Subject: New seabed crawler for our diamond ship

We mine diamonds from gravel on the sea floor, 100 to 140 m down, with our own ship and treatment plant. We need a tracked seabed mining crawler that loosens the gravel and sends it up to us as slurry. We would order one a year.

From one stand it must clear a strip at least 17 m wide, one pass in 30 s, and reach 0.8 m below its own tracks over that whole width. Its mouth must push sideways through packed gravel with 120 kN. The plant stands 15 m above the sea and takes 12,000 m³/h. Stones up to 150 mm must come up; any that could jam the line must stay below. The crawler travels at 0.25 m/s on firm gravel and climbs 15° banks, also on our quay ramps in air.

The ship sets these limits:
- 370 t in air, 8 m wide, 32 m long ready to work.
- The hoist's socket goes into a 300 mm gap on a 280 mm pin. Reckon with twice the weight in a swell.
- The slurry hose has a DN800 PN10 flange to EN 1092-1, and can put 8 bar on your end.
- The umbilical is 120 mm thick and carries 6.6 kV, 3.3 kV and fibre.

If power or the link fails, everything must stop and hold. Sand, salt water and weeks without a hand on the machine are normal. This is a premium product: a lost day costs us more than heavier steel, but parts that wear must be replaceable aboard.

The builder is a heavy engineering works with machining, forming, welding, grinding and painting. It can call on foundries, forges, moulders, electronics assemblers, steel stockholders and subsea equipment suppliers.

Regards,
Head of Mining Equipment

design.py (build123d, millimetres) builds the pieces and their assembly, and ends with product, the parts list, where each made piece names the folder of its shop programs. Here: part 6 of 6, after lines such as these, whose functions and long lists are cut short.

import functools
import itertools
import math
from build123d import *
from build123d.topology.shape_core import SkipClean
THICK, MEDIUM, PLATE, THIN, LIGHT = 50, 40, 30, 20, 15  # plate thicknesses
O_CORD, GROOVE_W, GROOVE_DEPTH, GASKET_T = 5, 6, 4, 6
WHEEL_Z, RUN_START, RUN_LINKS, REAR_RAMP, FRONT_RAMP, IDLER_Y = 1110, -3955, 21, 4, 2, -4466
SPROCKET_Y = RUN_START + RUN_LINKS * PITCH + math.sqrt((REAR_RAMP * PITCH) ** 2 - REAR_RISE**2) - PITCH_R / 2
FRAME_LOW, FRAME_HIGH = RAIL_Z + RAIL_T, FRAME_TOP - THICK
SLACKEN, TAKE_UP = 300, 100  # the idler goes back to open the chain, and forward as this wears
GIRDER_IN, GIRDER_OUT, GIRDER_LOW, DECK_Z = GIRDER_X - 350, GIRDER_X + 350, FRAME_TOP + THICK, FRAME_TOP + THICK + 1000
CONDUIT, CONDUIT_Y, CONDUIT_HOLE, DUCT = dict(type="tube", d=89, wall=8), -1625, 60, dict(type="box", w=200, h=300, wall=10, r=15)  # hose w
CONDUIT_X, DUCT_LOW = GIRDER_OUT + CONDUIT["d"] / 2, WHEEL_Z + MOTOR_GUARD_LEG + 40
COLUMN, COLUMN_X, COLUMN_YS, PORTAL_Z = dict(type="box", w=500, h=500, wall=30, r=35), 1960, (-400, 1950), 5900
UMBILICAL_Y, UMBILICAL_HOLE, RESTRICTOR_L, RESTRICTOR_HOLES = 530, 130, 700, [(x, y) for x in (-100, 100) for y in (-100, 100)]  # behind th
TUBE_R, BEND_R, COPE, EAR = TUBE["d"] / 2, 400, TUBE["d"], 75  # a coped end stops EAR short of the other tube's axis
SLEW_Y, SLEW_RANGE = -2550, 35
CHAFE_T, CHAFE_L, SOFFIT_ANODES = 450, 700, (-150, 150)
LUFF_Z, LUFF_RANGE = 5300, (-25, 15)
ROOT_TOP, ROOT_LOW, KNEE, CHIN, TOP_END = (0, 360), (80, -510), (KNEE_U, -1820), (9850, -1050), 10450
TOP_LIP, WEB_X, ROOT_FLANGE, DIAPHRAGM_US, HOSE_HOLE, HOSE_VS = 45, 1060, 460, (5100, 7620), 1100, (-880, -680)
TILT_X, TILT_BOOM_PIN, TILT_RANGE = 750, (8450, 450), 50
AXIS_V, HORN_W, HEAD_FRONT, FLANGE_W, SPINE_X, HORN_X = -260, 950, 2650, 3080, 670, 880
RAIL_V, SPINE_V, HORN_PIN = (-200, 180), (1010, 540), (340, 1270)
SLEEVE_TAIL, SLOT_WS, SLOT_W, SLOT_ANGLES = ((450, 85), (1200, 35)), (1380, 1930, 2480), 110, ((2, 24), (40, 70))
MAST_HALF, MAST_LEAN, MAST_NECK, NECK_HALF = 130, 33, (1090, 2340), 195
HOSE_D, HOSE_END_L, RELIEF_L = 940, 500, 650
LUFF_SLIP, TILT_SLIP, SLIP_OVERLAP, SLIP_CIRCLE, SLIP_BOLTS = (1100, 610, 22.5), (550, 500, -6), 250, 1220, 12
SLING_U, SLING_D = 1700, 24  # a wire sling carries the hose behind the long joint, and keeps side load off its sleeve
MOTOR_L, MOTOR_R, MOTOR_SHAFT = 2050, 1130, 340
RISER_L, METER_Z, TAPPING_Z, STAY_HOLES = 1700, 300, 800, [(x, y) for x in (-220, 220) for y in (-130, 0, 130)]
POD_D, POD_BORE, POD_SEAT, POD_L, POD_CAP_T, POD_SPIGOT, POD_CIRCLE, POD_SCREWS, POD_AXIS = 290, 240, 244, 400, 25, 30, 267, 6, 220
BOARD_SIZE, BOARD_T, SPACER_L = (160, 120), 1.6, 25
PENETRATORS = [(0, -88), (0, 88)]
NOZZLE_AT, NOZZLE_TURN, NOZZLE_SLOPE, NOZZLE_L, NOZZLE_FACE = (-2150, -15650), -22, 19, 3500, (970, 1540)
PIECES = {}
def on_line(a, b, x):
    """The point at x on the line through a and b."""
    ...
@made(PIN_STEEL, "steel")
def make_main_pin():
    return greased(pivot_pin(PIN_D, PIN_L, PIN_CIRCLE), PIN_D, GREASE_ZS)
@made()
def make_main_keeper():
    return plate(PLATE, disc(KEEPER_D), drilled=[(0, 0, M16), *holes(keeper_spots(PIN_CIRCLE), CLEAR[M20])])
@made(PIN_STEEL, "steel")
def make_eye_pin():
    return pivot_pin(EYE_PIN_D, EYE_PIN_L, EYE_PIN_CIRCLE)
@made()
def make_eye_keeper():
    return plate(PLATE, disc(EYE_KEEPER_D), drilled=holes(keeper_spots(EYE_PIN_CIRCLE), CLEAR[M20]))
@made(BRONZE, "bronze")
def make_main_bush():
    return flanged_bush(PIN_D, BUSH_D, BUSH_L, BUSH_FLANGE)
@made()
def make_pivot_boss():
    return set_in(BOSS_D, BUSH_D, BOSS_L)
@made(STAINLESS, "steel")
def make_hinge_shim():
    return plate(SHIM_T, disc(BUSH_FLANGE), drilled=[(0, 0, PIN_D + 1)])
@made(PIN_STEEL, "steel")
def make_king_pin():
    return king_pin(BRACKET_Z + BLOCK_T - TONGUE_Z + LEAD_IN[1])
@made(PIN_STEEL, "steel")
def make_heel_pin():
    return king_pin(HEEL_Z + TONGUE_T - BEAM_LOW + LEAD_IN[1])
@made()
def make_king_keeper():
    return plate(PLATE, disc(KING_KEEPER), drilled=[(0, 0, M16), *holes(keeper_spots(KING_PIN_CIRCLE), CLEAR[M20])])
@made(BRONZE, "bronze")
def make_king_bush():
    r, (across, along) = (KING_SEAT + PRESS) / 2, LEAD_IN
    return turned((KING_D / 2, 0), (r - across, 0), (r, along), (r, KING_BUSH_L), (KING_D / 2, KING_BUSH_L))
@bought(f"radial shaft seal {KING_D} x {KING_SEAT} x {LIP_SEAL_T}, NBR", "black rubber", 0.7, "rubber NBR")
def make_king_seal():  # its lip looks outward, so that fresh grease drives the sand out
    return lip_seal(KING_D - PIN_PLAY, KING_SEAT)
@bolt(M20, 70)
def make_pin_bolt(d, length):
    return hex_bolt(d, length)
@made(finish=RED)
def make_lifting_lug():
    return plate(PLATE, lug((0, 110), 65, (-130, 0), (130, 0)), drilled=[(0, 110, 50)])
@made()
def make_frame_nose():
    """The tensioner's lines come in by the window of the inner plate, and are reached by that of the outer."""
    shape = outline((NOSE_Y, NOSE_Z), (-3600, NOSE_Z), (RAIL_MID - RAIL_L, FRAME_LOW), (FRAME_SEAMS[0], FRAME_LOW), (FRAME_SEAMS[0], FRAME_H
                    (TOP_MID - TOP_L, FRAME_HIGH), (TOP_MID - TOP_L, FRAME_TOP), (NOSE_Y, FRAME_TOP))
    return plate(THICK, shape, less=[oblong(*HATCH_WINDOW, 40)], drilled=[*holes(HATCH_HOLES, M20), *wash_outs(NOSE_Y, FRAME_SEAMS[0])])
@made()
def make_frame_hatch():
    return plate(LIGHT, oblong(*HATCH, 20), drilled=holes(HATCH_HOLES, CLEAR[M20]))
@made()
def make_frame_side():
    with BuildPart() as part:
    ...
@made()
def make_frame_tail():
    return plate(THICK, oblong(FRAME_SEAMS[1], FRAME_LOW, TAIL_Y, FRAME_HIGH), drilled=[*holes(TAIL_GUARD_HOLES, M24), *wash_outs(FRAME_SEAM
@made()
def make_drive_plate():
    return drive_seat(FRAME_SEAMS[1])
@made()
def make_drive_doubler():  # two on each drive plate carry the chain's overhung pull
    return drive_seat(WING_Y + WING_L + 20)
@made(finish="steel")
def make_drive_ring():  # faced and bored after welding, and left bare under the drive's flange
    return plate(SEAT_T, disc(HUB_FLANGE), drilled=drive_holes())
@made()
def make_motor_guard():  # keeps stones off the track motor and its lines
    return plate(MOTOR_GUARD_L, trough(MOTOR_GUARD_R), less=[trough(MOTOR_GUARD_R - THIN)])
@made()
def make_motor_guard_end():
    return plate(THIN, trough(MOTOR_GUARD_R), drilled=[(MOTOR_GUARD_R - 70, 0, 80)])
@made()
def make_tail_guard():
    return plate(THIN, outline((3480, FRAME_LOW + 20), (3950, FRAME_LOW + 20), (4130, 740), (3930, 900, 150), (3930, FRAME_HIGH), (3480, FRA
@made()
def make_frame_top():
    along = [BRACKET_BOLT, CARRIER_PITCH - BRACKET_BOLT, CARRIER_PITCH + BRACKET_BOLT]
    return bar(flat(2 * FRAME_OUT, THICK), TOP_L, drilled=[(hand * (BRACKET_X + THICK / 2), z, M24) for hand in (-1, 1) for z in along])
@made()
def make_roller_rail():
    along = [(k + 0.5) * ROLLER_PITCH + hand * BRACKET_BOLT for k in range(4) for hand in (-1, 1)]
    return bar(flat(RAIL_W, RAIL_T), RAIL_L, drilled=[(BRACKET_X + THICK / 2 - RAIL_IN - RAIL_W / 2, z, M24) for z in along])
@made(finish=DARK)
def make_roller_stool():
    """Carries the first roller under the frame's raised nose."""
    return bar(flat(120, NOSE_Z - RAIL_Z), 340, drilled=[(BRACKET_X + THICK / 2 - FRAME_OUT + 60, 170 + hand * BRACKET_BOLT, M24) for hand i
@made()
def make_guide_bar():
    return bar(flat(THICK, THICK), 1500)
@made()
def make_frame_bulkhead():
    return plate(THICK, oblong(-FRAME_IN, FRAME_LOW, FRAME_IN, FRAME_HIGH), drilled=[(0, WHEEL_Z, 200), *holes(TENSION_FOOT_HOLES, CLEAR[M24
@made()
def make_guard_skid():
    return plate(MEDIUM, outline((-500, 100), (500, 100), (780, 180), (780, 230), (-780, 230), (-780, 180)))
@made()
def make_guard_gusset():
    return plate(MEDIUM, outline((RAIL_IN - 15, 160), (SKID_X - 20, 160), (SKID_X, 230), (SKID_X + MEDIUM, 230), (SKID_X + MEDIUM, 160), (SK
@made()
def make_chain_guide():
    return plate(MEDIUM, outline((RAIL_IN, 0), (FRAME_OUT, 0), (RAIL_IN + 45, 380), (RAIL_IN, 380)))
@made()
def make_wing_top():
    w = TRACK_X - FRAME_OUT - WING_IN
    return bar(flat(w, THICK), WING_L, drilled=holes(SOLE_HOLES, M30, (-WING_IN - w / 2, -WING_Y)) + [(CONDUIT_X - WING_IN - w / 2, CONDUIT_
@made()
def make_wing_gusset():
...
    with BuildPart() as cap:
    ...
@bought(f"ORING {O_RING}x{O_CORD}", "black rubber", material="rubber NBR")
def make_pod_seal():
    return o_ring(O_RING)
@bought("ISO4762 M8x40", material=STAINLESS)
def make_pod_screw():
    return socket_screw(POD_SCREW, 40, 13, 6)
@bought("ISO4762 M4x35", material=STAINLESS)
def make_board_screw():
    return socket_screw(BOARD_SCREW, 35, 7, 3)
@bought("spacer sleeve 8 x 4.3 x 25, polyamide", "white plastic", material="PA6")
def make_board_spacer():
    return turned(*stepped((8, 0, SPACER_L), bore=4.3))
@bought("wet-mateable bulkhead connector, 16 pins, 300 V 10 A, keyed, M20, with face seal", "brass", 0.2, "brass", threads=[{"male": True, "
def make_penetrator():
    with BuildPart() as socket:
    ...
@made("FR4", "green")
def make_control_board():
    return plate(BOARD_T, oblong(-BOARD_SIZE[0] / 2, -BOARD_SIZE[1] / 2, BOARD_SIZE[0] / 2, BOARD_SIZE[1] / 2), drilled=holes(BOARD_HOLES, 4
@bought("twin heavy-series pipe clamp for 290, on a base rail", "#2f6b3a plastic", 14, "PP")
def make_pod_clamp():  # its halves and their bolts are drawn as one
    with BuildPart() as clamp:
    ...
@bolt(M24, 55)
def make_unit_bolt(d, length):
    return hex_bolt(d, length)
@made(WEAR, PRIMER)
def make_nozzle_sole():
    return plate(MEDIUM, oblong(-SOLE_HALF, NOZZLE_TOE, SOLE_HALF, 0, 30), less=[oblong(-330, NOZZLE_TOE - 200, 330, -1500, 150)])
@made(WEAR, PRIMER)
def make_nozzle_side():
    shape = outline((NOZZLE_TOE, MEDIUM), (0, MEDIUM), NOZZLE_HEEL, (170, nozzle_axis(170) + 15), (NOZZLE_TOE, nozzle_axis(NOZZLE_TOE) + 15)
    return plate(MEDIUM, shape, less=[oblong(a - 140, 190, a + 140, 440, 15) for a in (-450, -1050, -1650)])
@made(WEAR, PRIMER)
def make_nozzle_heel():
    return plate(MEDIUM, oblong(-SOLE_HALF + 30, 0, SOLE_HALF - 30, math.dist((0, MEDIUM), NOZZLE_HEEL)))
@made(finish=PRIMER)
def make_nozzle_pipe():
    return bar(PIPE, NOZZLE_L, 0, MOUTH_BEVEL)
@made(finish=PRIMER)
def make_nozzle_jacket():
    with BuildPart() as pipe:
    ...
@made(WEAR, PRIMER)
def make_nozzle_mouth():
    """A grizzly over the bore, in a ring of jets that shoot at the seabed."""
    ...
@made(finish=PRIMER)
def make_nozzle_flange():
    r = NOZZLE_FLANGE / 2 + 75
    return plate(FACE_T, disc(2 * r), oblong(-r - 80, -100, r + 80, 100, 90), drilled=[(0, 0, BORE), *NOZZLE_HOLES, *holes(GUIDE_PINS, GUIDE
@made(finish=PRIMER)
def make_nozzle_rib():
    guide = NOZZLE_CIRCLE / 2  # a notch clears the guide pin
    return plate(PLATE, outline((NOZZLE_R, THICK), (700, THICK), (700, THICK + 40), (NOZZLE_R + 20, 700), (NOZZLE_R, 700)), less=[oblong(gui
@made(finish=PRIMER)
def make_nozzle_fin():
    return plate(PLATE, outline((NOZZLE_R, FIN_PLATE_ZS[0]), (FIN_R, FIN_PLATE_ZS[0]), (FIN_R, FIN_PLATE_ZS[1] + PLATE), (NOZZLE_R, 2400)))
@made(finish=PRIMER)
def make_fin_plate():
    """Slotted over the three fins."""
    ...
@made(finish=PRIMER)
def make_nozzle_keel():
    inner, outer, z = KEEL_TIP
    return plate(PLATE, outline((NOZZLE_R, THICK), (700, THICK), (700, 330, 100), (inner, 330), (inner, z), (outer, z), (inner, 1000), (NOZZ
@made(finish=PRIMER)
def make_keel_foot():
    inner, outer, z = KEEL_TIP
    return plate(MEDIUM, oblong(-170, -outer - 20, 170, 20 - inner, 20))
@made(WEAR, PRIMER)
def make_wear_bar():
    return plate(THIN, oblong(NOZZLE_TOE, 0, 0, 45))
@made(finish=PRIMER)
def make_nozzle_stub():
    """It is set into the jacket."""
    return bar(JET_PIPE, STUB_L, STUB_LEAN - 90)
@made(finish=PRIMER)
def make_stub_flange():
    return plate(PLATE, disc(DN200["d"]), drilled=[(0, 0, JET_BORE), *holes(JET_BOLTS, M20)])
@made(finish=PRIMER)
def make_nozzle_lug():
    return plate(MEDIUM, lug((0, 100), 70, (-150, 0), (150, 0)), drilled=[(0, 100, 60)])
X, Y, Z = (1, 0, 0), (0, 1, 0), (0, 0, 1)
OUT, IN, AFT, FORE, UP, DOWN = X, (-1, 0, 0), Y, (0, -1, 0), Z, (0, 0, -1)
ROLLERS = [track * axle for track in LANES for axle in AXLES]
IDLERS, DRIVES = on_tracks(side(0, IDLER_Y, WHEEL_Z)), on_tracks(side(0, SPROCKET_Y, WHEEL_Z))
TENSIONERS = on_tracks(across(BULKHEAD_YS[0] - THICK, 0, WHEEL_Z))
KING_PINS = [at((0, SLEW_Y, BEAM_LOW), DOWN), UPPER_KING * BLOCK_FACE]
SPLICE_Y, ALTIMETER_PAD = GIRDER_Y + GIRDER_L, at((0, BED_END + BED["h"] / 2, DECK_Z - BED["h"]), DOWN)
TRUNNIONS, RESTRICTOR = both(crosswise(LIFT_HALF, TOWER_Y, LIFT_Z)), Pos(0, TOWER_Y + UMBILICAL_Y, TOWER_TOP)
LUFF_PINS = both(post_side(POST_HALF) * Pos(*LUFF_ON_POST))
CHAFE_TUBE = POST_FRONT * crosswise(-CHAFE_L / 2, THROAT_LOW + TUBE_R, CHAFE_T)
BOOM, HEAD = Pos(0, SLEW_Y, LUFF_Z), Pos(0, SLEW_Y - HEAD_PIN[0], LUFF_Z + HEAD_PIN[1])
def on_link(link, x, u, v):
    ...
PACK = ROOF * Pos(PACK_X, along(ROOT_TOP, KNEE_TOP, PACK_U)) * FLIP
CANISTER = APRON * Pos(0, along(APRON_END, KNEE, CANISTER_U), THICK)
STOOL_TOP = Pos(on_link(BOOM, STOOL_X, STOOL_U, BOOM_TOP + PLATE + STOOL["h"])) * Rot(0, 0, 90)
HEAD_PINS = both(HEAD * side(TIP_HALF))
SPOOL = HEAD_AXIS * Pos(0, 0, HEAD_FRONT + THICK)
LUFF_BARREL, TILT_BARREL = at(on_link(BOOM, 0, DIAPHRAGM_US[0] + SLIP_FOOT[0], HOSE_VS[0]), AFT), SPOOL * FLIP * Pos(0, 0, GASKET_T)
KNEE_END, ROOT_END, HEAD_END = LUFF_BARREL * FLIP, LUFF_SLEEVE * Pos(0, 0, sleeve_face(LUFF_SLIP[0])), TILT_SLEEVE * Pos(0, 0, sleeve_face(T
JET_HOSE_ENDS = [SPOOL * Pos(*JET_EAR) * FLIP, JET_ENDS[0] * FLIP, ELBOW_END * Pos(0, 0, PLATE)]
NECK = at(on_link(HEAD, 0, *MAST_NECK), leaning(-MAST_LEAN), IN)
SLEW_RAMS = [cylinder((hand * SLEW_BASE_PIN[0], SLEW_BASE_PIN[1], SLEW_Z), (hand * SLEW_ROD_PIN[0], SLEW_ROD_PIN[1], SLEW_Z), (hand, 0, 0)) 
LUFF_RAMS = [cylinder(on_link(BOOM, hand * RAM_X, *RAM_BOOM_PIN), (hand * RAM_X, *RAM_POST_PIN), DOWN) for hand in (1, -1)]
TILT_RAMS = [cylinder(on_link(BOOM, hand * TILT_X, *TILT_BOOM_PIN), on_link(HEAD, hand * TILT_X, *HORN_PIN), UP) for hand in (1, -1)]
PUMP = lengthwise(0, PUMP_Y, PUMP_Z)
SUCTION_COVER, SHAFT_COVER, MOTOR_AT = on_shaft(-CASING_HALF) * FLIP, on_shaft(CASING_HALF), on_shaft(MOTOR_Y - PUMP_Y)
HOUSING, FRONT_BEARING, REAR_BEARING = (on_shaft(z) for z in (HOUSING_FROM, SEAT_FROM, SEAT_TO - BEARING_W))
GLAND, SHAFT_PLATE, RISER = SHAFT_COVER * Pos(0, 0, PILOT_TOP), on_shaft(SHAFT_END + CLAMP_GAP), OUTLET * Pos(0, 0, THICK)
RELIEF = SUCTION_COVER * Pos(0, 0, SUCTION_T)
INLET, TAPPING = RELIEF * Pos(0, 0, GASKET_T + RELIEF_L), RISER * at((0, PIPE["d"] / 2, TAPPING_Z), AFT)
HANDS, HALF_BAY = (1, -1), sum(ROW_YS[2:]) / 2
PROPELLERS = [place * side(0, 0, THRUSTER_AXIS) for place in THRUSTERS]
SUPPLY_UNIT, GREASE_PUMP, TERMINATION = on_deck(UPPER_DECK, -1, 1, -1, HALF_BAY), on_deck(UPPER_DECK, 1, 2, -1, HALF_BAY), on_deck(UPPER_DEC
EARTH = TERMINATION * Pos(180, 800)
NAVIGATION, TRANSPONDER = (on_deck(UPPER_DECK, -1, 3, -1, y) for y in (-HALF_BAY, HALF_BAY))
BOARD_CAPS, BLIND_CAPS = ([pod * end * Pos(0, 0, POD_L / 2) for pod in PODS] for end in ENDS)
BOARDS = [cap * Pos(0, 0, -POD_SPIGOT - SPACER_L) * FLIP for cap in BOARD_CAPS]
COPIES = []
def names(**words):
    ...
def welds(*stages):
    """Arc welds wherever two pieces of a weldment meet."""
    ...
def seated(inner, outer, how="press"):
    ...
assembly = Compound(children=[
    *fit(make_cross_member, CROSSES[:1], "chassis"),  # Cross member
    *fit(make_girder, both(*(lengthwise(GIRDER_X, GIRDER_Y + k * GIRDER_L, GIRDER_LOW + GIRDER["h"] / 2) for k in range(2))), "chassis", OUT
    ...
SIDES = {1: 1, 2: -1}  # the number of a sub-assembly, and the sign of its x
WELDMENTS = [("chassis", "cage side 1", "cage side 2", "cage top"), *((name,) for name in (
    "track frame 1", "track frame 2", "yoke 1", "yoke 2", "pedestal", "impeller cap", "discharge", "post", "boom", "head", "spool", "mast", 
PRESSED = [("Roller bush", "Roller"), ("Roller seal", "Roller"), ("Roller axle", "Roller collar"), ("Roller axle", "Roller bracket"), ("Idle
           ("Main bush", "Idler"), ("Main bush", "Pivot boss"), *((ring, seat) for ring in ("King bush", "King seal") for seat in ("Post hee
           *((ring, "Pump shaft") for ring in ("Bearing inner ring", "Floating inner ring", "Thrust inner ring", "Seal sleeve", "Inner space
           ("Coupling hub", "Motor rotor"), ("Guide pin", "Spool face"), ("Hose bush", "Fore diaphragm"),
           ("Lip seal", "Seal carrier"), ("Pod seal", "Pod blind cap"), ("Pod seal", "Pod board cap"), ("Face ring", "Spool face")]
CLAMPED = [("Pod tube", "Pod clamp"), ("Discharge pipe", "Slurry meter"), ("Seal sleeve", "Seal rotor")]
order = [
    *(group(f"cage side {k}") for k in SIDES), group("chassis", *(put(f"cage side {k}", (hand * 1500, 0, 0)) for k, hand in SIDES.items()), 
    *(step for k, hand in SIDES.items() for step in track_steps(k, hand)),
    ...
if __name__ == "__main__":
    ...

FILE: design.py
    def hinge(name, on, moves, place, axis, **more):
        return dict(name=name, type="hinge", on=on, moves=moves, at=list(place.position), axis=list(axis), **more)

    # Each range holds with the others at 0; below -18 of luff the controller keeps the slew within 20, or the boom would meet the front beam and a track
    joints = [hinge("slew", "frame", "post", KING_PINS[0], Z, range=[-SLEW_RANGE, SLEW_RANGE]), hinge("luff", "post", "boom", BOOM, IN, range=LUFF_RANGE),
              hinge("tilt", "boom", "head", HEAD, X, range=[0, TILT_RANGE]), hinge("pump", "frame", "impeller", PUMP, Y)]
    SLIPS = (("luff", "boom", LUFF_BARREL, LUFF_SLIP), ("tilt", "head", TILT_BARREL, TILT_SLIP))
    joints += [dict(name=f"{name} slip", type="slide", on=link, moves=f"{name} sleeve", at=list(barrel.position), axis=Y) for name, link, barrel, slip in SLIPS]
    loops = []
    for name, rams, base, tip, axis in (("slew", SLEW_RAMS, "frame", "post", Z), ("luff", LUFF_RAMS, "boom", "post", X), ("tilt", TILT_RAMS, "boom", "head", X)):
        for k, (barrel, rod) in enumerate(rams, 1):
            joints += [hinge(f"{name} barrel {k}", base, f"{name} barrel {k}", barrel, axis),
                       dict(name=f"{name} rod {k}", type="slide", on=f"{name} barrel {k}", moves=f"{name} rod {k}", at=list(rod.position), axis=list(rod.x_axis.direction))]
            loops.append(dict(between=[f"{name} rod {k}", tip], at=list(rod.position), axis=axis))
    for k, drive, idler, propeller in zip(SIDES, DRIVES, IDLERS, PROPELLERS):
        joints += [hinge(f"track {k}", "frame", f"sprocket {k}", drive, X),
                   dict(name=f"tension {k}", type="slide", on="frame", moves=f"yoke {k}", at=list(idler.position), axis=Y, range=[0, SLACKEN]),  # and forward by TAKE_UP once the chain has worn
                   hinge(f"idler {k}", f"yoke {k}", f"idler {k}", idler, X), hinge(f"thruster {k}", "frame", f"propeller {k}", propeller, X)]
    joints += [hinge(f"roller {k}", "frame", f"roller {k}", roller, X) for k, roller in enumerate(ROLLERS, 1)]

    # Two cylinders share each boom joint, and "by" names the first
    # On their shortest levers 250 bar slews with 2.5 MNm, lifts the boom with 8.2 and the head with 1.0; the reliefs open at 300 bar, and the counterbalance valves are the brake.
    # A track motor gives 2 kNm and 1400 rpm on 700 l/min.
    # The accumulator sets a chain's tension, and the check valve locks the cylinder against the drive, whose pull in reverse is 1.7 MN at the idler, and 2.03 at its peak.
    drives = [dict(joint="slew", by=["Ram barrel-1", "Ram rod-1"], rated=2.5e6, peak=3e6, speed=3, brake=True),
              dict(joint="luff", by=["Ram barrel-3", "Ram rod-3"], rated=8.2e6, peak=9.8e6, speed=1.5, brake=True),
              dict(joint="tilt", by=["Tilt barrel-1", "Tilt rod-1"], rated=1e6, peak=1.2e6, speed=3, brake=True),
              dict(joint="pump", by=["Motor stator-1", "Motor rotor-1"], rated=108000, peak=160000, speed=1800)]
    for k in SIDES:
        drives += [dict(joint=f"track {k}", by=[f"Drive case-{k}", f"Drive hub-{k}"], rated=600000, peak=720000, speed=24, brake=True),
                   dict(joint=f"tension {k}", by=[f"Tension barrel-{k}", f"Tension rod-{k}"], rated=2e6, peak=2.4e6, speed=20),
                   dict(joint=f"thruster {k}", by=[f"Thruster duct-{k}", f"Thruster propeller-{k}"], rated=1200, peak=1400, speed=3600)]

    def cable(d, finish, *route):
        """route: points, each on the body last named."""
        points, body = [], "frame"
        for item in route:
            if isinstance(item, str):
                body = item
            else:
                points.append((body, Vector(item)))
        legs = [(b[1] - a[1]).normalized() for a, b in zip(points, points[1:])]
        ways = [(a + b).normalized() for a, b in zip(legs[:1] + legs, legs + legs[-1:])]
        return dict(d=d, finish=finish, through=[[body, [round(v, 1) for v in point], [round(v, 3) for v in way]] for (body, point), way in zip(points, ways)])

    def shifted(route, by=(0, 0, 0), hand=1):
        return [item if isinstance(item, str) else Vector(hand * (tuple(item)[0] + by[0]), tuple(item)[1] + by[1], tuple(item)[2] + by[2]) for item in route]

    def bundle(sizes, by, *route, hands=(1,)):
        """Lines that run side by side, one step apart: hoses, and under 20 a sensor's cable."""
        return [cable(d, HOSE if d >= 20 else SIGNAL, *shifted(route, [(k - (len(sizes) - 1) / 2) * v for v in by], hand)) for hand in hands for k, d in enumerate(sizes)]

    def mirrored(d, finish, *route):
        return [cable(d, finish, *shifted(route, hand=hand)) for hand in HANDS]

    HOSE, POWER, SIGNAL, UMBILICAL, EARTH_WIRE = "black rubber", "#30343a plastic", "#1c1c1e plastic", "yellow plastic", "green plastic"
    on_boom, on_head = functools.partial(on_link, BOOM), functools.partial(on_link, HEAD)
    spot = lambda place, *point: (place * Pos(*point)).position
    tip = lambda place, z: spot(place, 0, 0, z)
    on_ram = lambda ram, *point: spot(ram[0], *point)
    VALVE_PLUGS, SUPPLY_PLUGS = ([spot(cap, *PENETRATORS[k], POD_CAP_T + 60) for cap in BOARD_CAPS] for k in range(2))
    on_pack = lambda port, row, way, out=0: spot(PACK, END_PORTS[port], way * (END_REACH + out), PORT_ZS[row])

    def to_motor(z, y, up, x):
        """Along the lower deck at z, down the duct, and through the guard to the track motor's end at x; y and up: off the motor's axis."""
        duct = GIRDER_IN - DUCT["w"] / 2
        return [(2500, 800, z), (2500, 3600, z), (2400, SPROCKET_Y + y - 100, z), (2050, SPROCKET_Y + y, z - 50), (duct + 80, SPROCKET_Y + y, 2900), (duct, SPROCKET_Y + y, DECK_Z), (duct, SPROCKET_Y + y, DUCT_LOW + 100),
                (duct + 90, SPROCKET_Y + y, WHEEL_Z + up + 70), (duct + 320, SPROCKET_Y + y, WHEEL_Z + up), (x, SPROCKET_Y + y, WHEEL_Z + up)]

    ahead = lambda point, distance: point - Vector(0, distance, 0)
    SLING_TOP, SLING_LOW = on_line(ROOT_LOW, KNEE, SLING_U)[1] - MEDIUM, HOSE_VS[0] - 40 - (HOSE_D + SLING_D) / 2

    # Supplies, all from the ship through the umbilical to the termination box, whose earth core is strapped to the frame; the ship's stop loop opens their breakers and each board's relay.
    #   6.6 kV, 380 A from the ship's variable-speed drive: dredge motor (90 cable).
    #   3.3 kV, 240 A from the ship's starters: two power units, 68 A each, jet pump, 86 A, and the supply unit (50 cables).
    #   24 V, 80 A from the supply unit's fused outlets: three control boards, each with a 10 A fuse, sonar, three cameras, gyrocompass, transponder, altimeter, slurry meter,
    #     discharge pressure transmitter and vacuum relief valve; its multiplexer puts their signals on the fibre.
    #   Board 1 drives the valve pack at +x (track, tensioner, thruster, slew) and reads two strokes, the track's speed, oil pressure, leak and the reservoir's level; board 3 does so at -x.
    #   Board 2 drives the boom's valve pack (luff, tilt) and the grease pump, and reads the stroke sensors of those four cylinders, oil pressure and leak.
    #   Oil, 250 bar, 2 x 700 l/min: reservoir, power unit, filter, valve pack, a pair of lines to each cylinder and motor, and back. Without pressure the brakes close.
    cables = [
        # Slurry and jet water; the slip joints keep each suction hose at its length
        cable(HOSE_D, HOSE, "tilt sleeve", tip(HEAD_END, HOSE_END_L), tip(HEAD_END, HOSE_END_L + 10), "head", on_head(0, SLEEVE_TAIL[0][0], AXIS_V), "boom", on_boom(0, 9300, -500), on_boom(0, DIAPHRAGM_US[1], HOSE_VS[1]), tip(KNEE_END, HOSE_END_L + 10), tip(KNEE_END, HOSE_END_L)),
        cable(HOSE_D, HOSE, "luff sleeve", tip(ROOT_END, HOSE_END_L), tip(ROOT_END, HOSE_END_L + 10), "boom", on_boom(0, SLING_U, HOSE_VS[0] - 40), "post", tip(CHAFE_TUBE, CHAFE_L / 2) + Vector(0, 0, TUBE_R + HOSE_D / 2 + 10),
              "frame", tip(INLET, HOSE_END_L + 10), tip(INLET, HOSE_END_L)),
        cable(SLING_D, "steel", "boom", *(on_boom(x, SLING_U, v) for x, v in ((-900, SLING_TOP), (-750, SLING_TOP - 90), (-300, SLING_LOW + 90), (0, SLING_LOW), (300, SLING_LOW + 90), (750, SLING_TOP - 90), (900, SLING_TOP)))),
        cable(25, HOSE, (-3100, 3720, 3930), (-2700, 3650, 4250), (-1900, 3600, 4450), (-400, 3575, 4550), *(spot(GLAND, 0, y, 65) for y in (700, GLAND_R))),  # flush water for the shaft seal
        cable(256, HOSE, "head", tip(JET_HOSE_ENDS[0], 300), tip(JET_HOSE_ENDS[0], 700), on_head(1150, 900, -110), "boom", on_boom(1165, 10150, -40), tip(JET_HOSE_ENDS[1], 300)),
        cable(220, HOSE, "boom", tip(JET_HOSE_ENDS[2], 300), on_boom(950, 4590, -840), on_boom(930, 4010, -1220), on_boom(770, 2890, -1060), "post", (470, -2130, 4430), "frame", (-180, 460, 4790),
              (-1240, 1060, 4540), (-2580, 1340, 4450), (-3190, 2190, 4960), (-3240, 2970, 4910), (-3310, 3410, 4490), (-3380, 3580, 4040)),
        # Power; the umbilical goes on up to the ship
        cable(120, UMBILICAL, tip(RESTRICTOR, RESTRICTOR_L), tip(RESTRICTOR, 0), tip(RESTRICTOR, -300), (-250, 1050, 6950), (-900, 1330, 6500), (-1350, 1330, 5850), (-2200, 1330, 5700), (-2900, 1550, 5950),
              (-3200, 2400, 5800), (-3200, 3650, 5750)),
        cable(90, POWER, (-2760, 4450, 5750), (-2200, 4500, 5750), (-1100, 5750, 5100), spot(MOTOR_AT, 350, MOTOR_R + 90, 620)),
        cable(50, POWER, (-2760, 4200, 5750), (-2200, 4200, 5650), (-2050, 4400, 4900), (-2600, 4600, 4200), (-3100, 4700, 3780)),
        cable(50, POWER, (-2760, 4000, 5750), (-2200, 3900, 5650), (-2000, 3200, 4900), (-2050, 2550, 4500), (-2600, 2200, 4250), (-3000, 1600, 4150), (-3100, 1350, 3890)),
        cable(50, POWER, (-2760, 3850, 5750), (-2000, 3850, 5700), (1200, 3800, 5400), (2000, 3200, 4900), (2050, 2550, 4500), (2600, 2200, 4250), (3000, 1600, 4150), (3100, 1350, 3890)),
        cable(50, POWER, (-2900, 3650, 5600), (-2850, 3000, 5600), (-2700, 2570, 5700)),
        cable(24, EARTH_WIRE, spot(EARTH, 0, -EARTH_LUG_L, THICK + 13), spot(TERMINATION, 180, 500, 80)),
        # 24 V and signals
        cable(20, SIGNAL, (-2700, 2130, 5800), (-2950, 1700, 5850), (-3080, 900, 5700), (-2900, 640, 5600), ahead(SUPPLY_PLUGS[2], 110), SUPPLY_PLUGS[2]),
        cable(20, SIGNAL, (-2700, 2570, 5900), (-2560, 2950, 5900), (-2300, 3250, 5850), (-1700, 3400, 5650), (1500, 3400, 5650), (2200, 2600, 5700), (2380, 2000, 5650), (2500, 1840, 5600), ahead(SUPPLY_PLUGS[1], 110), SUPPLY_PLUGS[1]),
        cable(20, SIGNAL, (-2700, 2570, 5860), (-2560, 2950, 5860), (-2300, 3250, 5810), (-1700, 3400, 5610), (1500, 3400, 5610), (2150, 2550, 5650), (2380, 1400, 5650), (2400, 750, 5600), (2520, 680, 5580), ahead(SUPPLY_PLUGS[0], 90), SUPPLY_PLUGS[0]),
        *(cable(8, SIGNAL, spot(board, 0, hand * PENETRATORS[1][1], -SPACER_L - 25), spot(board, 0, hand * PENETRATORS[1][1], 10), spot(board, -10, hand * 84, 65), spot(board, -50, hand * 58, 65), spot(board, -55, hand * 52, BOARD_T))
          for board in BOARDS for hand in HANDS),
        cable(20, SIGNAL, VALVE_PLUGS[0], ahead(VALVE_PLUGS[0], 120), (2650, 480, 5560), (2350, 780, 5500), (2130, 780, 5200), (2130, 250, 4200), (2550, 50, 3600), (2700, -50, 3360)),
        cable(20, SIGNAL, VALVE_PLUGS[2], ahead(VALVE_PLUGS[2], 90), (-2500, 690, 5550), (-2300, 780, 5480), (-2130, 780, 5200), (-2130, 250, 4200), (-2550, 50, 3600), (-2700, -50, 3360)),
        *(cable(16, SIGNAL, *shifted([(2600, 170, 3300), (2100, 300, 3500), (1500, 600, 4600)], hand=hand), f"slew barrel {k}", on_ram(SLEW_RAMS[k - 1], 900, -60, 480), on_ram(SLEW_RAMS[k - 1], 900, -60, 330)) for k, hand in SIDES.items()),
        *mirrored(16, SIGNAL, (2600, 170, 3250), (2500, 350, 3400), *to_motor(3440, 110, 60, 2165)),
        cable(16, SIGNAL, (-2560, 2520, 5450), (-2500, 2800, 5450), (-2500, 3100, 5450), (-2500, 5400, 5450), spot(NAVIGATION, 100, -112, 100)),
        cable(16, SIGNAL, (-2560, 2520, 5490), (-2490, 2800, 5490), (-2490, 3100, 5490), (-2490, 6300, 5490), (-2490, 6600, 5490), spot(TRANSPONDER, 35, -35, 140)),
        cable(16, SIGNAL, (-2560, 2520, 5530), (-2480, 2800, 5530), (-2480, 3100, 5530), (-2480, 6400, 5530), (-2440, 6800, 5530), (-2100, 7150, 5450), (-1900, 7400, 4900), (-1750, 7450, 3400), (-1600, 7750, 2750), (-600, 8050, 2500), (-100, 8200, 2150), (0, 8080, 1860), spot(ALTIMETER_PAD, 0, -180, 170)),
        cable(16, SIGNAL, (-2480, 2350, 5850), (-2150, 2550, 5830), spot(RISER, -680, 0, METER_Z + 125)),
        cable(12, SIGNAL, (-2480, 2350, 5900), (-2100, 2900, 6100), (-1500, 3600, 6200), tip(TAPPING, 330), tip(TAPPING, 150)),
        cable(16, SIGNAL, (-2480, 2350, 5600), (-2150, 2400, 5540), (-1800, 2400, 5300), (-1500, 2270, 4900), (-1200, 1950, 4650), spot(RELIEF, -80, 950, GASKET_T + 400)),
        cable(10, SIGNAL, "head", on_head(100, 930, SPINE_V[0]), on_head(100, 1000, 1500), spot(NECK, -100, NECK_HALF, THIN + 10)),  # earth strap of the sonar's bracket
        cable(16, SIGNAL, VALVE_PLUGS[1], ahead(VALVE_PLUGS[1], 100), (2900, 1880, 5650), (2950, 2200, 5800), (2750, 3200, 5900), (2700, 4650, 6050)),
        cable(24, SIGNAL, VALVE_PLUGS[1], ahead(VALVE_PLUGS[1], 200), (2650, 1600, 5600), (2300, 1400, 5550), (1750, 900, 5400), (1400, 300, 4700), "post", (560, -1700, 4750), (560, -2700, 4750),
              "boom", on_boom(650, 1500, -430), on_boom(560, 2700, -200), on_boom(230, 3200, 50), on_boom(350, 3200, 450), on_boom(720, 3350, 540), on_boom(750, 3755, 520)),
        cable(16, SIGNAL, (-2480, 2350, 5700), (-2250, 1400, 5550), (-1750, 900, 5400), (-1400, 300, 4700), "post", (-560, -1700, 4750), (-560, -2700, 4750),
              "boom", on_boom(-650, 1500, -430), on_boom(-500, 2700, -200), on_boom(-220, 3500, 0), on_boom(-100, 4100, 250), on_boom(300, 4900, 180), on_boom(740, 5700, 120), on_boom(780, 7300, 120), on_boom(950, 8100, 110),
              on_boom(950, 9300, 110), on_boom(500, 10300, 200), "head", on_head(100, 150, 800), on_head(0, 420, 680), on_head(0, 590, 900), on_head(0, 620, 1400), tip(NECK, -200), tip(NECK, 280)),
        cable(16, SIGNAL, "boom", on_boom(680, 3755, 470), on_boom(620, 3300, 470), on_boom(250, 3350, 330), on_boom(200, 3600, 0), on_boom(500, 3850, -500), on_boom(640, 3900, -1150), on_boom(300, 4000, -1600), on_boom(0, 4400, -1850), spot(CANISTER, 0, -195, 250)),
        *(cable(12, SIGNAL, "boom", spot(CANISTER, hand * 195, 0, 400), on_boom(hand * 330, 4650, -2200), f"luff barrel {k}", *(on_ram(LUFF_RAMS[k - 1], x, 0, 300) for x in (100, 330)))
          for k, hand in SIDES.items()),
        cable(16, SIGNAL, (-2700, 2350, 6030), (-2650, 2100, 6250), (-2560, 1000, 6250), (-2550, 150, 6350), (-2250, 0, 6680), (-COLUMN_X, -200, 6680), (-COLUMN_X, -600, 6680)),
        cable(16, SIGNAL, (-2620, 2350, 6030), (-2500, 2000, 6350), (-2100, 1300, 6560), (0, 1150, 6550), (1600, 950, 6550), (1900, 200, 6600), (COLUMN_X, -200, 6680), (COLUMN_X, -600, 6680)),
        cable(16, SIGNAL, (-2480, 2350, 5800), (-2200, 1500, 5750), (-1300, 500, 5820), (500, 0, 5800), (1500, -50, 5600), (1620, -450, 5000), (1550, -680, 4830), (1550, -870, 4820)),
        # Oil: suction, pressure and return
        cable(100, HOSE, (3100, 3320, 3450), (3100, 2710, 3410)),
        cable(100, HOSE, (2850, 3320, 3490), (2600, 2750, 3700), (2000, 2700, 4100), (1500, 3500, 4400), (0, 4300, 4550), (-1500, 3500, 4400), (-2000, 2700, 4000), (-2500, 2600, 3500), (-2935, 2600, 3410)),
        *mirrored(70, HOSE, (2960, 2500, 3497), (2770, 2410, 3680), (2640, 1910, 4050), (2610, 0, 4200), (2700, -1085, 4400)),
        *mirrored(70, HOSE, (2700, -1140, 3400), (2700, -700, 3300), (2700, -300, 3100)),
        cable(70, HOSE, (2800, 200, 3080), (2750, 700, 3250), (2560, 1800, 3650), (2650, 2750, 4000), (2800, 3500, 4150), (2980, 4150, 4020)),
        cable(70, HOSE, (-2800, 200, 3080), (-2750, 700, 3250), (-2560, 1800, 3700), (-2300, 2550, 4200), (-1700, 3600, 4500), (0, 4600, 4650), (2000, 4500, 4400), (2700, 4400, 4150), (3020, 4240, 4020)),
        *mirrored(40, HOSE, (2940, -110, 3020), (3150, -110, 3080), (3370, -110, 3080)),
        # Oil: to the motors and cylinders
        *(line for z, y in ((3250, -100), (3340, -25)) for line in mirrored(65, HOSE, (2460, 10, z - 235), (2280, 100, z - 130), (2330, 330, z), (2480, 450, z), *to_motor(z, y, 0, 2165))),
        *bundle((25, 12), (0, 22, 0), (3370, 20, 3100), (3280, 20, 3060), (3270, 20, 2900), (3150, -100, 2680), (2600, -1200, 2650), (CONDUIT_X + 10, CONDUIT_Y + 60, 2640),
                *((CONDUIT_X, CONDUIT_Y, z) for z in (DECK_Z + 80, DECK_Z, FRAME_HIGH, FRAME_HIGH - 60)), (CONDUIT_X + 40, CONDUIT_Y - 120, 1150), (2700, -2030, 1130), (2950, -2130, 1125), tip(TENSIONERS[0], -120), tip(TENSIONERS[0], 0), hands=HANDS),
        *bundle((40, 40), (0, 0, 90), (2460, 130, 3060), (2150, 400, 3100), (2150, 1200, 3150), (2480, 1900, 3120), (2520, 2950, 3120), (2520, 4100, 3120), (2520, 5600, 3120), (2500, 6200, 3300), (2700, 6550, 3490), hands=HANDS),
        *(cable(50, HOSE, *shifted([*shifted([(2460, -110, 3055), (2120, 210, 3470), (1860, 810, 4540)], (0, 0, 45 * way)), f"slew barrel {k}", *(on_ram(SLEW_RAMS[0], 450 - 55 * way, 0, z) for z in (800, 385))], hand=hand))
          for k, hand in SIDES.items() for way in (-1, 1)),
        *(cable(60, HOSE, *shifted([(-2460, -230, 3015), (-2100, 100, 3255), (-1500, 300, 3855), "post", (-620, -1700, 4500), (-620, -2700, 4560), "boom", on_boom(-700, 1500, -500), on_boom(-600, 2700, -330),
                                    on_boom(-250, 3300, -200), on_boom(100, 3350, 210), on_boom(500, 3080, 340), on_boom(900, 3200, 300)], (0, 0, 90 * row)), on_pack(0, row, -1, 200), on_pack(0, row, -1)) for row in (0, 1)),
        *(cable(40, HOSE, "boom", on_pack(1 + k, row, -1), on_pack(1 + k, row, -1, 150), *shifted([on_boom(640 - 50 * k, 3330, 305), on_boom(280, 3340, 275), on_boom(100 + 100 * hand, 3550, -75),
                on_boom(hand * 660, 3650, -485), on_boom(hand * 640, 3510, -1285), on_boom(hand * 1100, 3650, -1825), f"luff barrel {k}",
                on_ram(LUFF_RAMS[k - 1], 450, 0, 305) + Vector(hand * 450, 0, 90), on_ram(LUFF_RAMS[k - 1], 450, 0, 305) + Vector(hand * 175, 0, 0)], (0, 50 * row, 50 * row))) for k, hand in SIDES.items() for row in (0, 1)),
        *(cable(d, HOSE if d > 20 else SIGNAL, "boom", *start, *shifted([on_boom(700 + 50 * hand, 4700, 220), on_boom(650 + 50 * hand, 5200, 170), on_boom(hand * 850, 6100, 160), on_boom(hand * 960, 7400, 160),
                on_boom(hand * 1000, 8100, 450), on_boom(hand * 900, 8400, 730), f"tilt barrel {k}", on_ram(TILT_RAMS[k - 1], 150, 0, 260), on_ram(TILT_RAMS[k - 1], 330, 0, 210)], (x, 0, 0)))
          for k, hand in SIDES.items() for d, x, start in ((30, -30, [on_pack(1 + k, 0, 1, out) for out in (0, 120)]), (30, 30, [on_pack(1 + k, 1, 1, out) for out in (0, 120)]), (12, 0, [spot(PACK, 40 * k, 220, 300)]))),
        # Compensators keep each oil-filled housing 0.7 bar above the sea
        cable(30, HOSE, "boom", tip(STOOL_TOP * Pos(0, 240), DRUM_AXIS), on_boom(-150, 7900, 780), on_boom(-300, 7400, 300), on_boom(0, 5700, 150), on_boom(600, 4800, 330), on_boom(660, 4170, 450)),
        *mirrored(20, HOSE, (2700, -1010, 5820), (2750, -830, 5750), (2850, -850, 5400), (2850, -850, 5200), (2800, -500, 4200), (2780, -150, 3360)),
        *mirrored(20, HOSE, (3250, -1350, 5500), (3080, -1250, 5490), (2990, -900, 5400), (2990, -840, 5200), (2950, -400, 4200), (2550, 350, 3560), *to_motor(3490, 60, -60, 2165)),
        *mirrored(20, HOSE, (3250, -650, 5500), (3080, -560, 5490), (2990, -450, 5380), (2990, -400, 5200), (3100, 300, 4400), (3100, 900, 3900), (3100, 1050, 3740)),
        cable(20, HOSE, (-3400, 200, 5500), (-3450, 1500, 5420), (-3450, 3000, 5420), (-3350, 3650, 5500)),
        cable(20, HOSE, (-3250, 50, 5500), (-3100, 700, 5420), (-3100, 1900, 5420), (-2920, 2350, 5500)),
        cable(20, HOSE, (-3550, 50, 5500), (-3680, 600, 5420), (-3650, 2900, 5420), (-3420, 3080, 5480), (-3380, 3150, 5330), (-3350, 3250, 5100), (-3100, 4000, 4400), (-3100, 4400, 3780)),
        cable(30, HOSE, (3400, 200, 5500), (3400, 900, 5500)),
        cable(30, HOSE, (3400, 1200, 5500), (3650, 2200, 5420), (3700, 3500, 5420), (3550, 4150, 5500)),
        cable(30, HOSE, (3250, 4150, 5500), (2400, 4200, 5480), (1200, 5550, 5200), spot(MOTOR_AT, -350, MOTOR_R + 90, 620)),
        *(cable(20, HOSE, (3250, 3450, 5480 + 60 * k), (2400, 3500, 5480 + 60 * k), (1000, 3800 + 400 * k, 4900), tip(HOUSING * port.location, 450), tip(HOUSING * port.location, 0)) for k, port in enumerate(OIL_PORTS)),
        # Grease to the king pins and the four main pins
        cable(12, HOSE, (2500, 4750, 5500), (2100, 4600, 5300), (1800, 3500, 3200), (1350, 2100, 1900), (900, 1300, 1600), (500, -1000, 1560), (100, -2200, 1470), tip(KING_PINS[0], 140), tip(KING_PINS[0], PLATE)),
        cable(12, HOSE, (2700, 4550, 5800), (2300, 3700, 6200), (1900, 2500, 6540), (1500, 1200, 6540), (1000, -700, 6540), (200, -2100, 6560), tip(KING_PINS[1], 170), tip(KING_PINS[1], PLATE)),
        *(cable(12, HOSE, (2700, 4550, 5760 + 20 * hand), (2270, 3700, 6150), (1860, 2500, 6530), (1450, 1270, 6520), *shifted([(1100, 1000, 6530), (990, -790, 6530), (600, -2550, 6500), "post", (920, -2760, 5850), (1390, -2370, 5830), (1560, -2520, 5420),
                                                                                                                         tip(LUFF_PINS[0], PLATE)], hand=hand)) for hand in HANDS),
        *(cable(12, HOSE, (2700, 4550, 5680 + 20 * hand), (2300, 3700, 5600), (1650, 2600, 5400), (1400, 1500, 4700), *shifted([(900, 300, 4680), "post", (500, -1700, 4850), (500, -2700, 4850), "boom", on_boom(700, 1500, -300), on_boom(800, 3500, -250),
                on_boom(780, 5100, -300), on_boom(820, 7640, -450), on_boom(870, 9300, -450), on_boom(980, 9900, -330), on_boom(1080, 10600, -150), on_boom(1080, 10880, -80), tip(HEAD_PINS[0], PLATE)], hand=hand)) for hand in HANDS),
    ]

    product = {
        "name": "Tracked seabed diamond mining crawler",
        "yearly": 1,
        "pieces": PIECES,
        "bodies": {body: names(body=body) for body in dict.fromkeys(copy["body"] for copy in COPIES)},
        "joins": [*(join for stages in WELDMENTS for join in welds(*stages)), *(join for pair in PRESSED for join in seated(*pair)), *(join for pair in CLAMPED for join in seated(*pair, "clamp")),
                  *seated("Idler axle", "Idler collar", "glue")],  # with retaining compound, which also keeps the oil in
        "joints": joints,
        "loops": loops,
        "couples": [dict(follows=f"idler {k}", drive=f"track {k}", between=[f"Idler-{k}", f"Sprocket-{k}"], belt=f"Track chain-{k}") for k in SIDES] + [
            dict(follows="luff slip", drive="luff", ratio=LUFF_SLIP[2], cable=True),
            dict(follows="tilt slip", drive="tilt", ratio=TILT_SLIP[2], cable=True)],
        "drives": drives,
        "tools": [{"on": "Spool face-1", "at": list((SPOOL * Pos(0, 0, SPOOL_L + NOZZLE_L)).position), "payload_kg": 9000}],  # the mouth of the nozzle, with its weight when full of slurry
        "cables": cables,
        "order": order,
        "beside": names(stage="nozzle"),  # 7 t; its 16 bolts and the hose to its stub go on only aboard the ship, so both flanges are bare
        "show": [{"move": {"track 1": 60, "track 2": 60, "luff": -4, "tilt": 20}, "seconds": 1.2},
                 {"move": {"slew": -30, "pump": 720}, "seconds": 1.2},
                 {"move": {"slew": 30, "pump": 2160}, "seconds": 2, "steady": True},
                 {"move": {"luff": -9, "tilt": 45, "pump": 2880}, "seconds": 1},
                 {"move": {"slew": 0, "luff": 12, "tilt": 0, "track 1": 120, "track 2": 120, "thruster 1": 720, "thruster 2": 720}, "seconds": 1.5}],
        "spec": {"grams": 370e6, "size": [None, 8000, None], "loads": [{"in": "Pump casing-1", "bar": 8}]},
    }
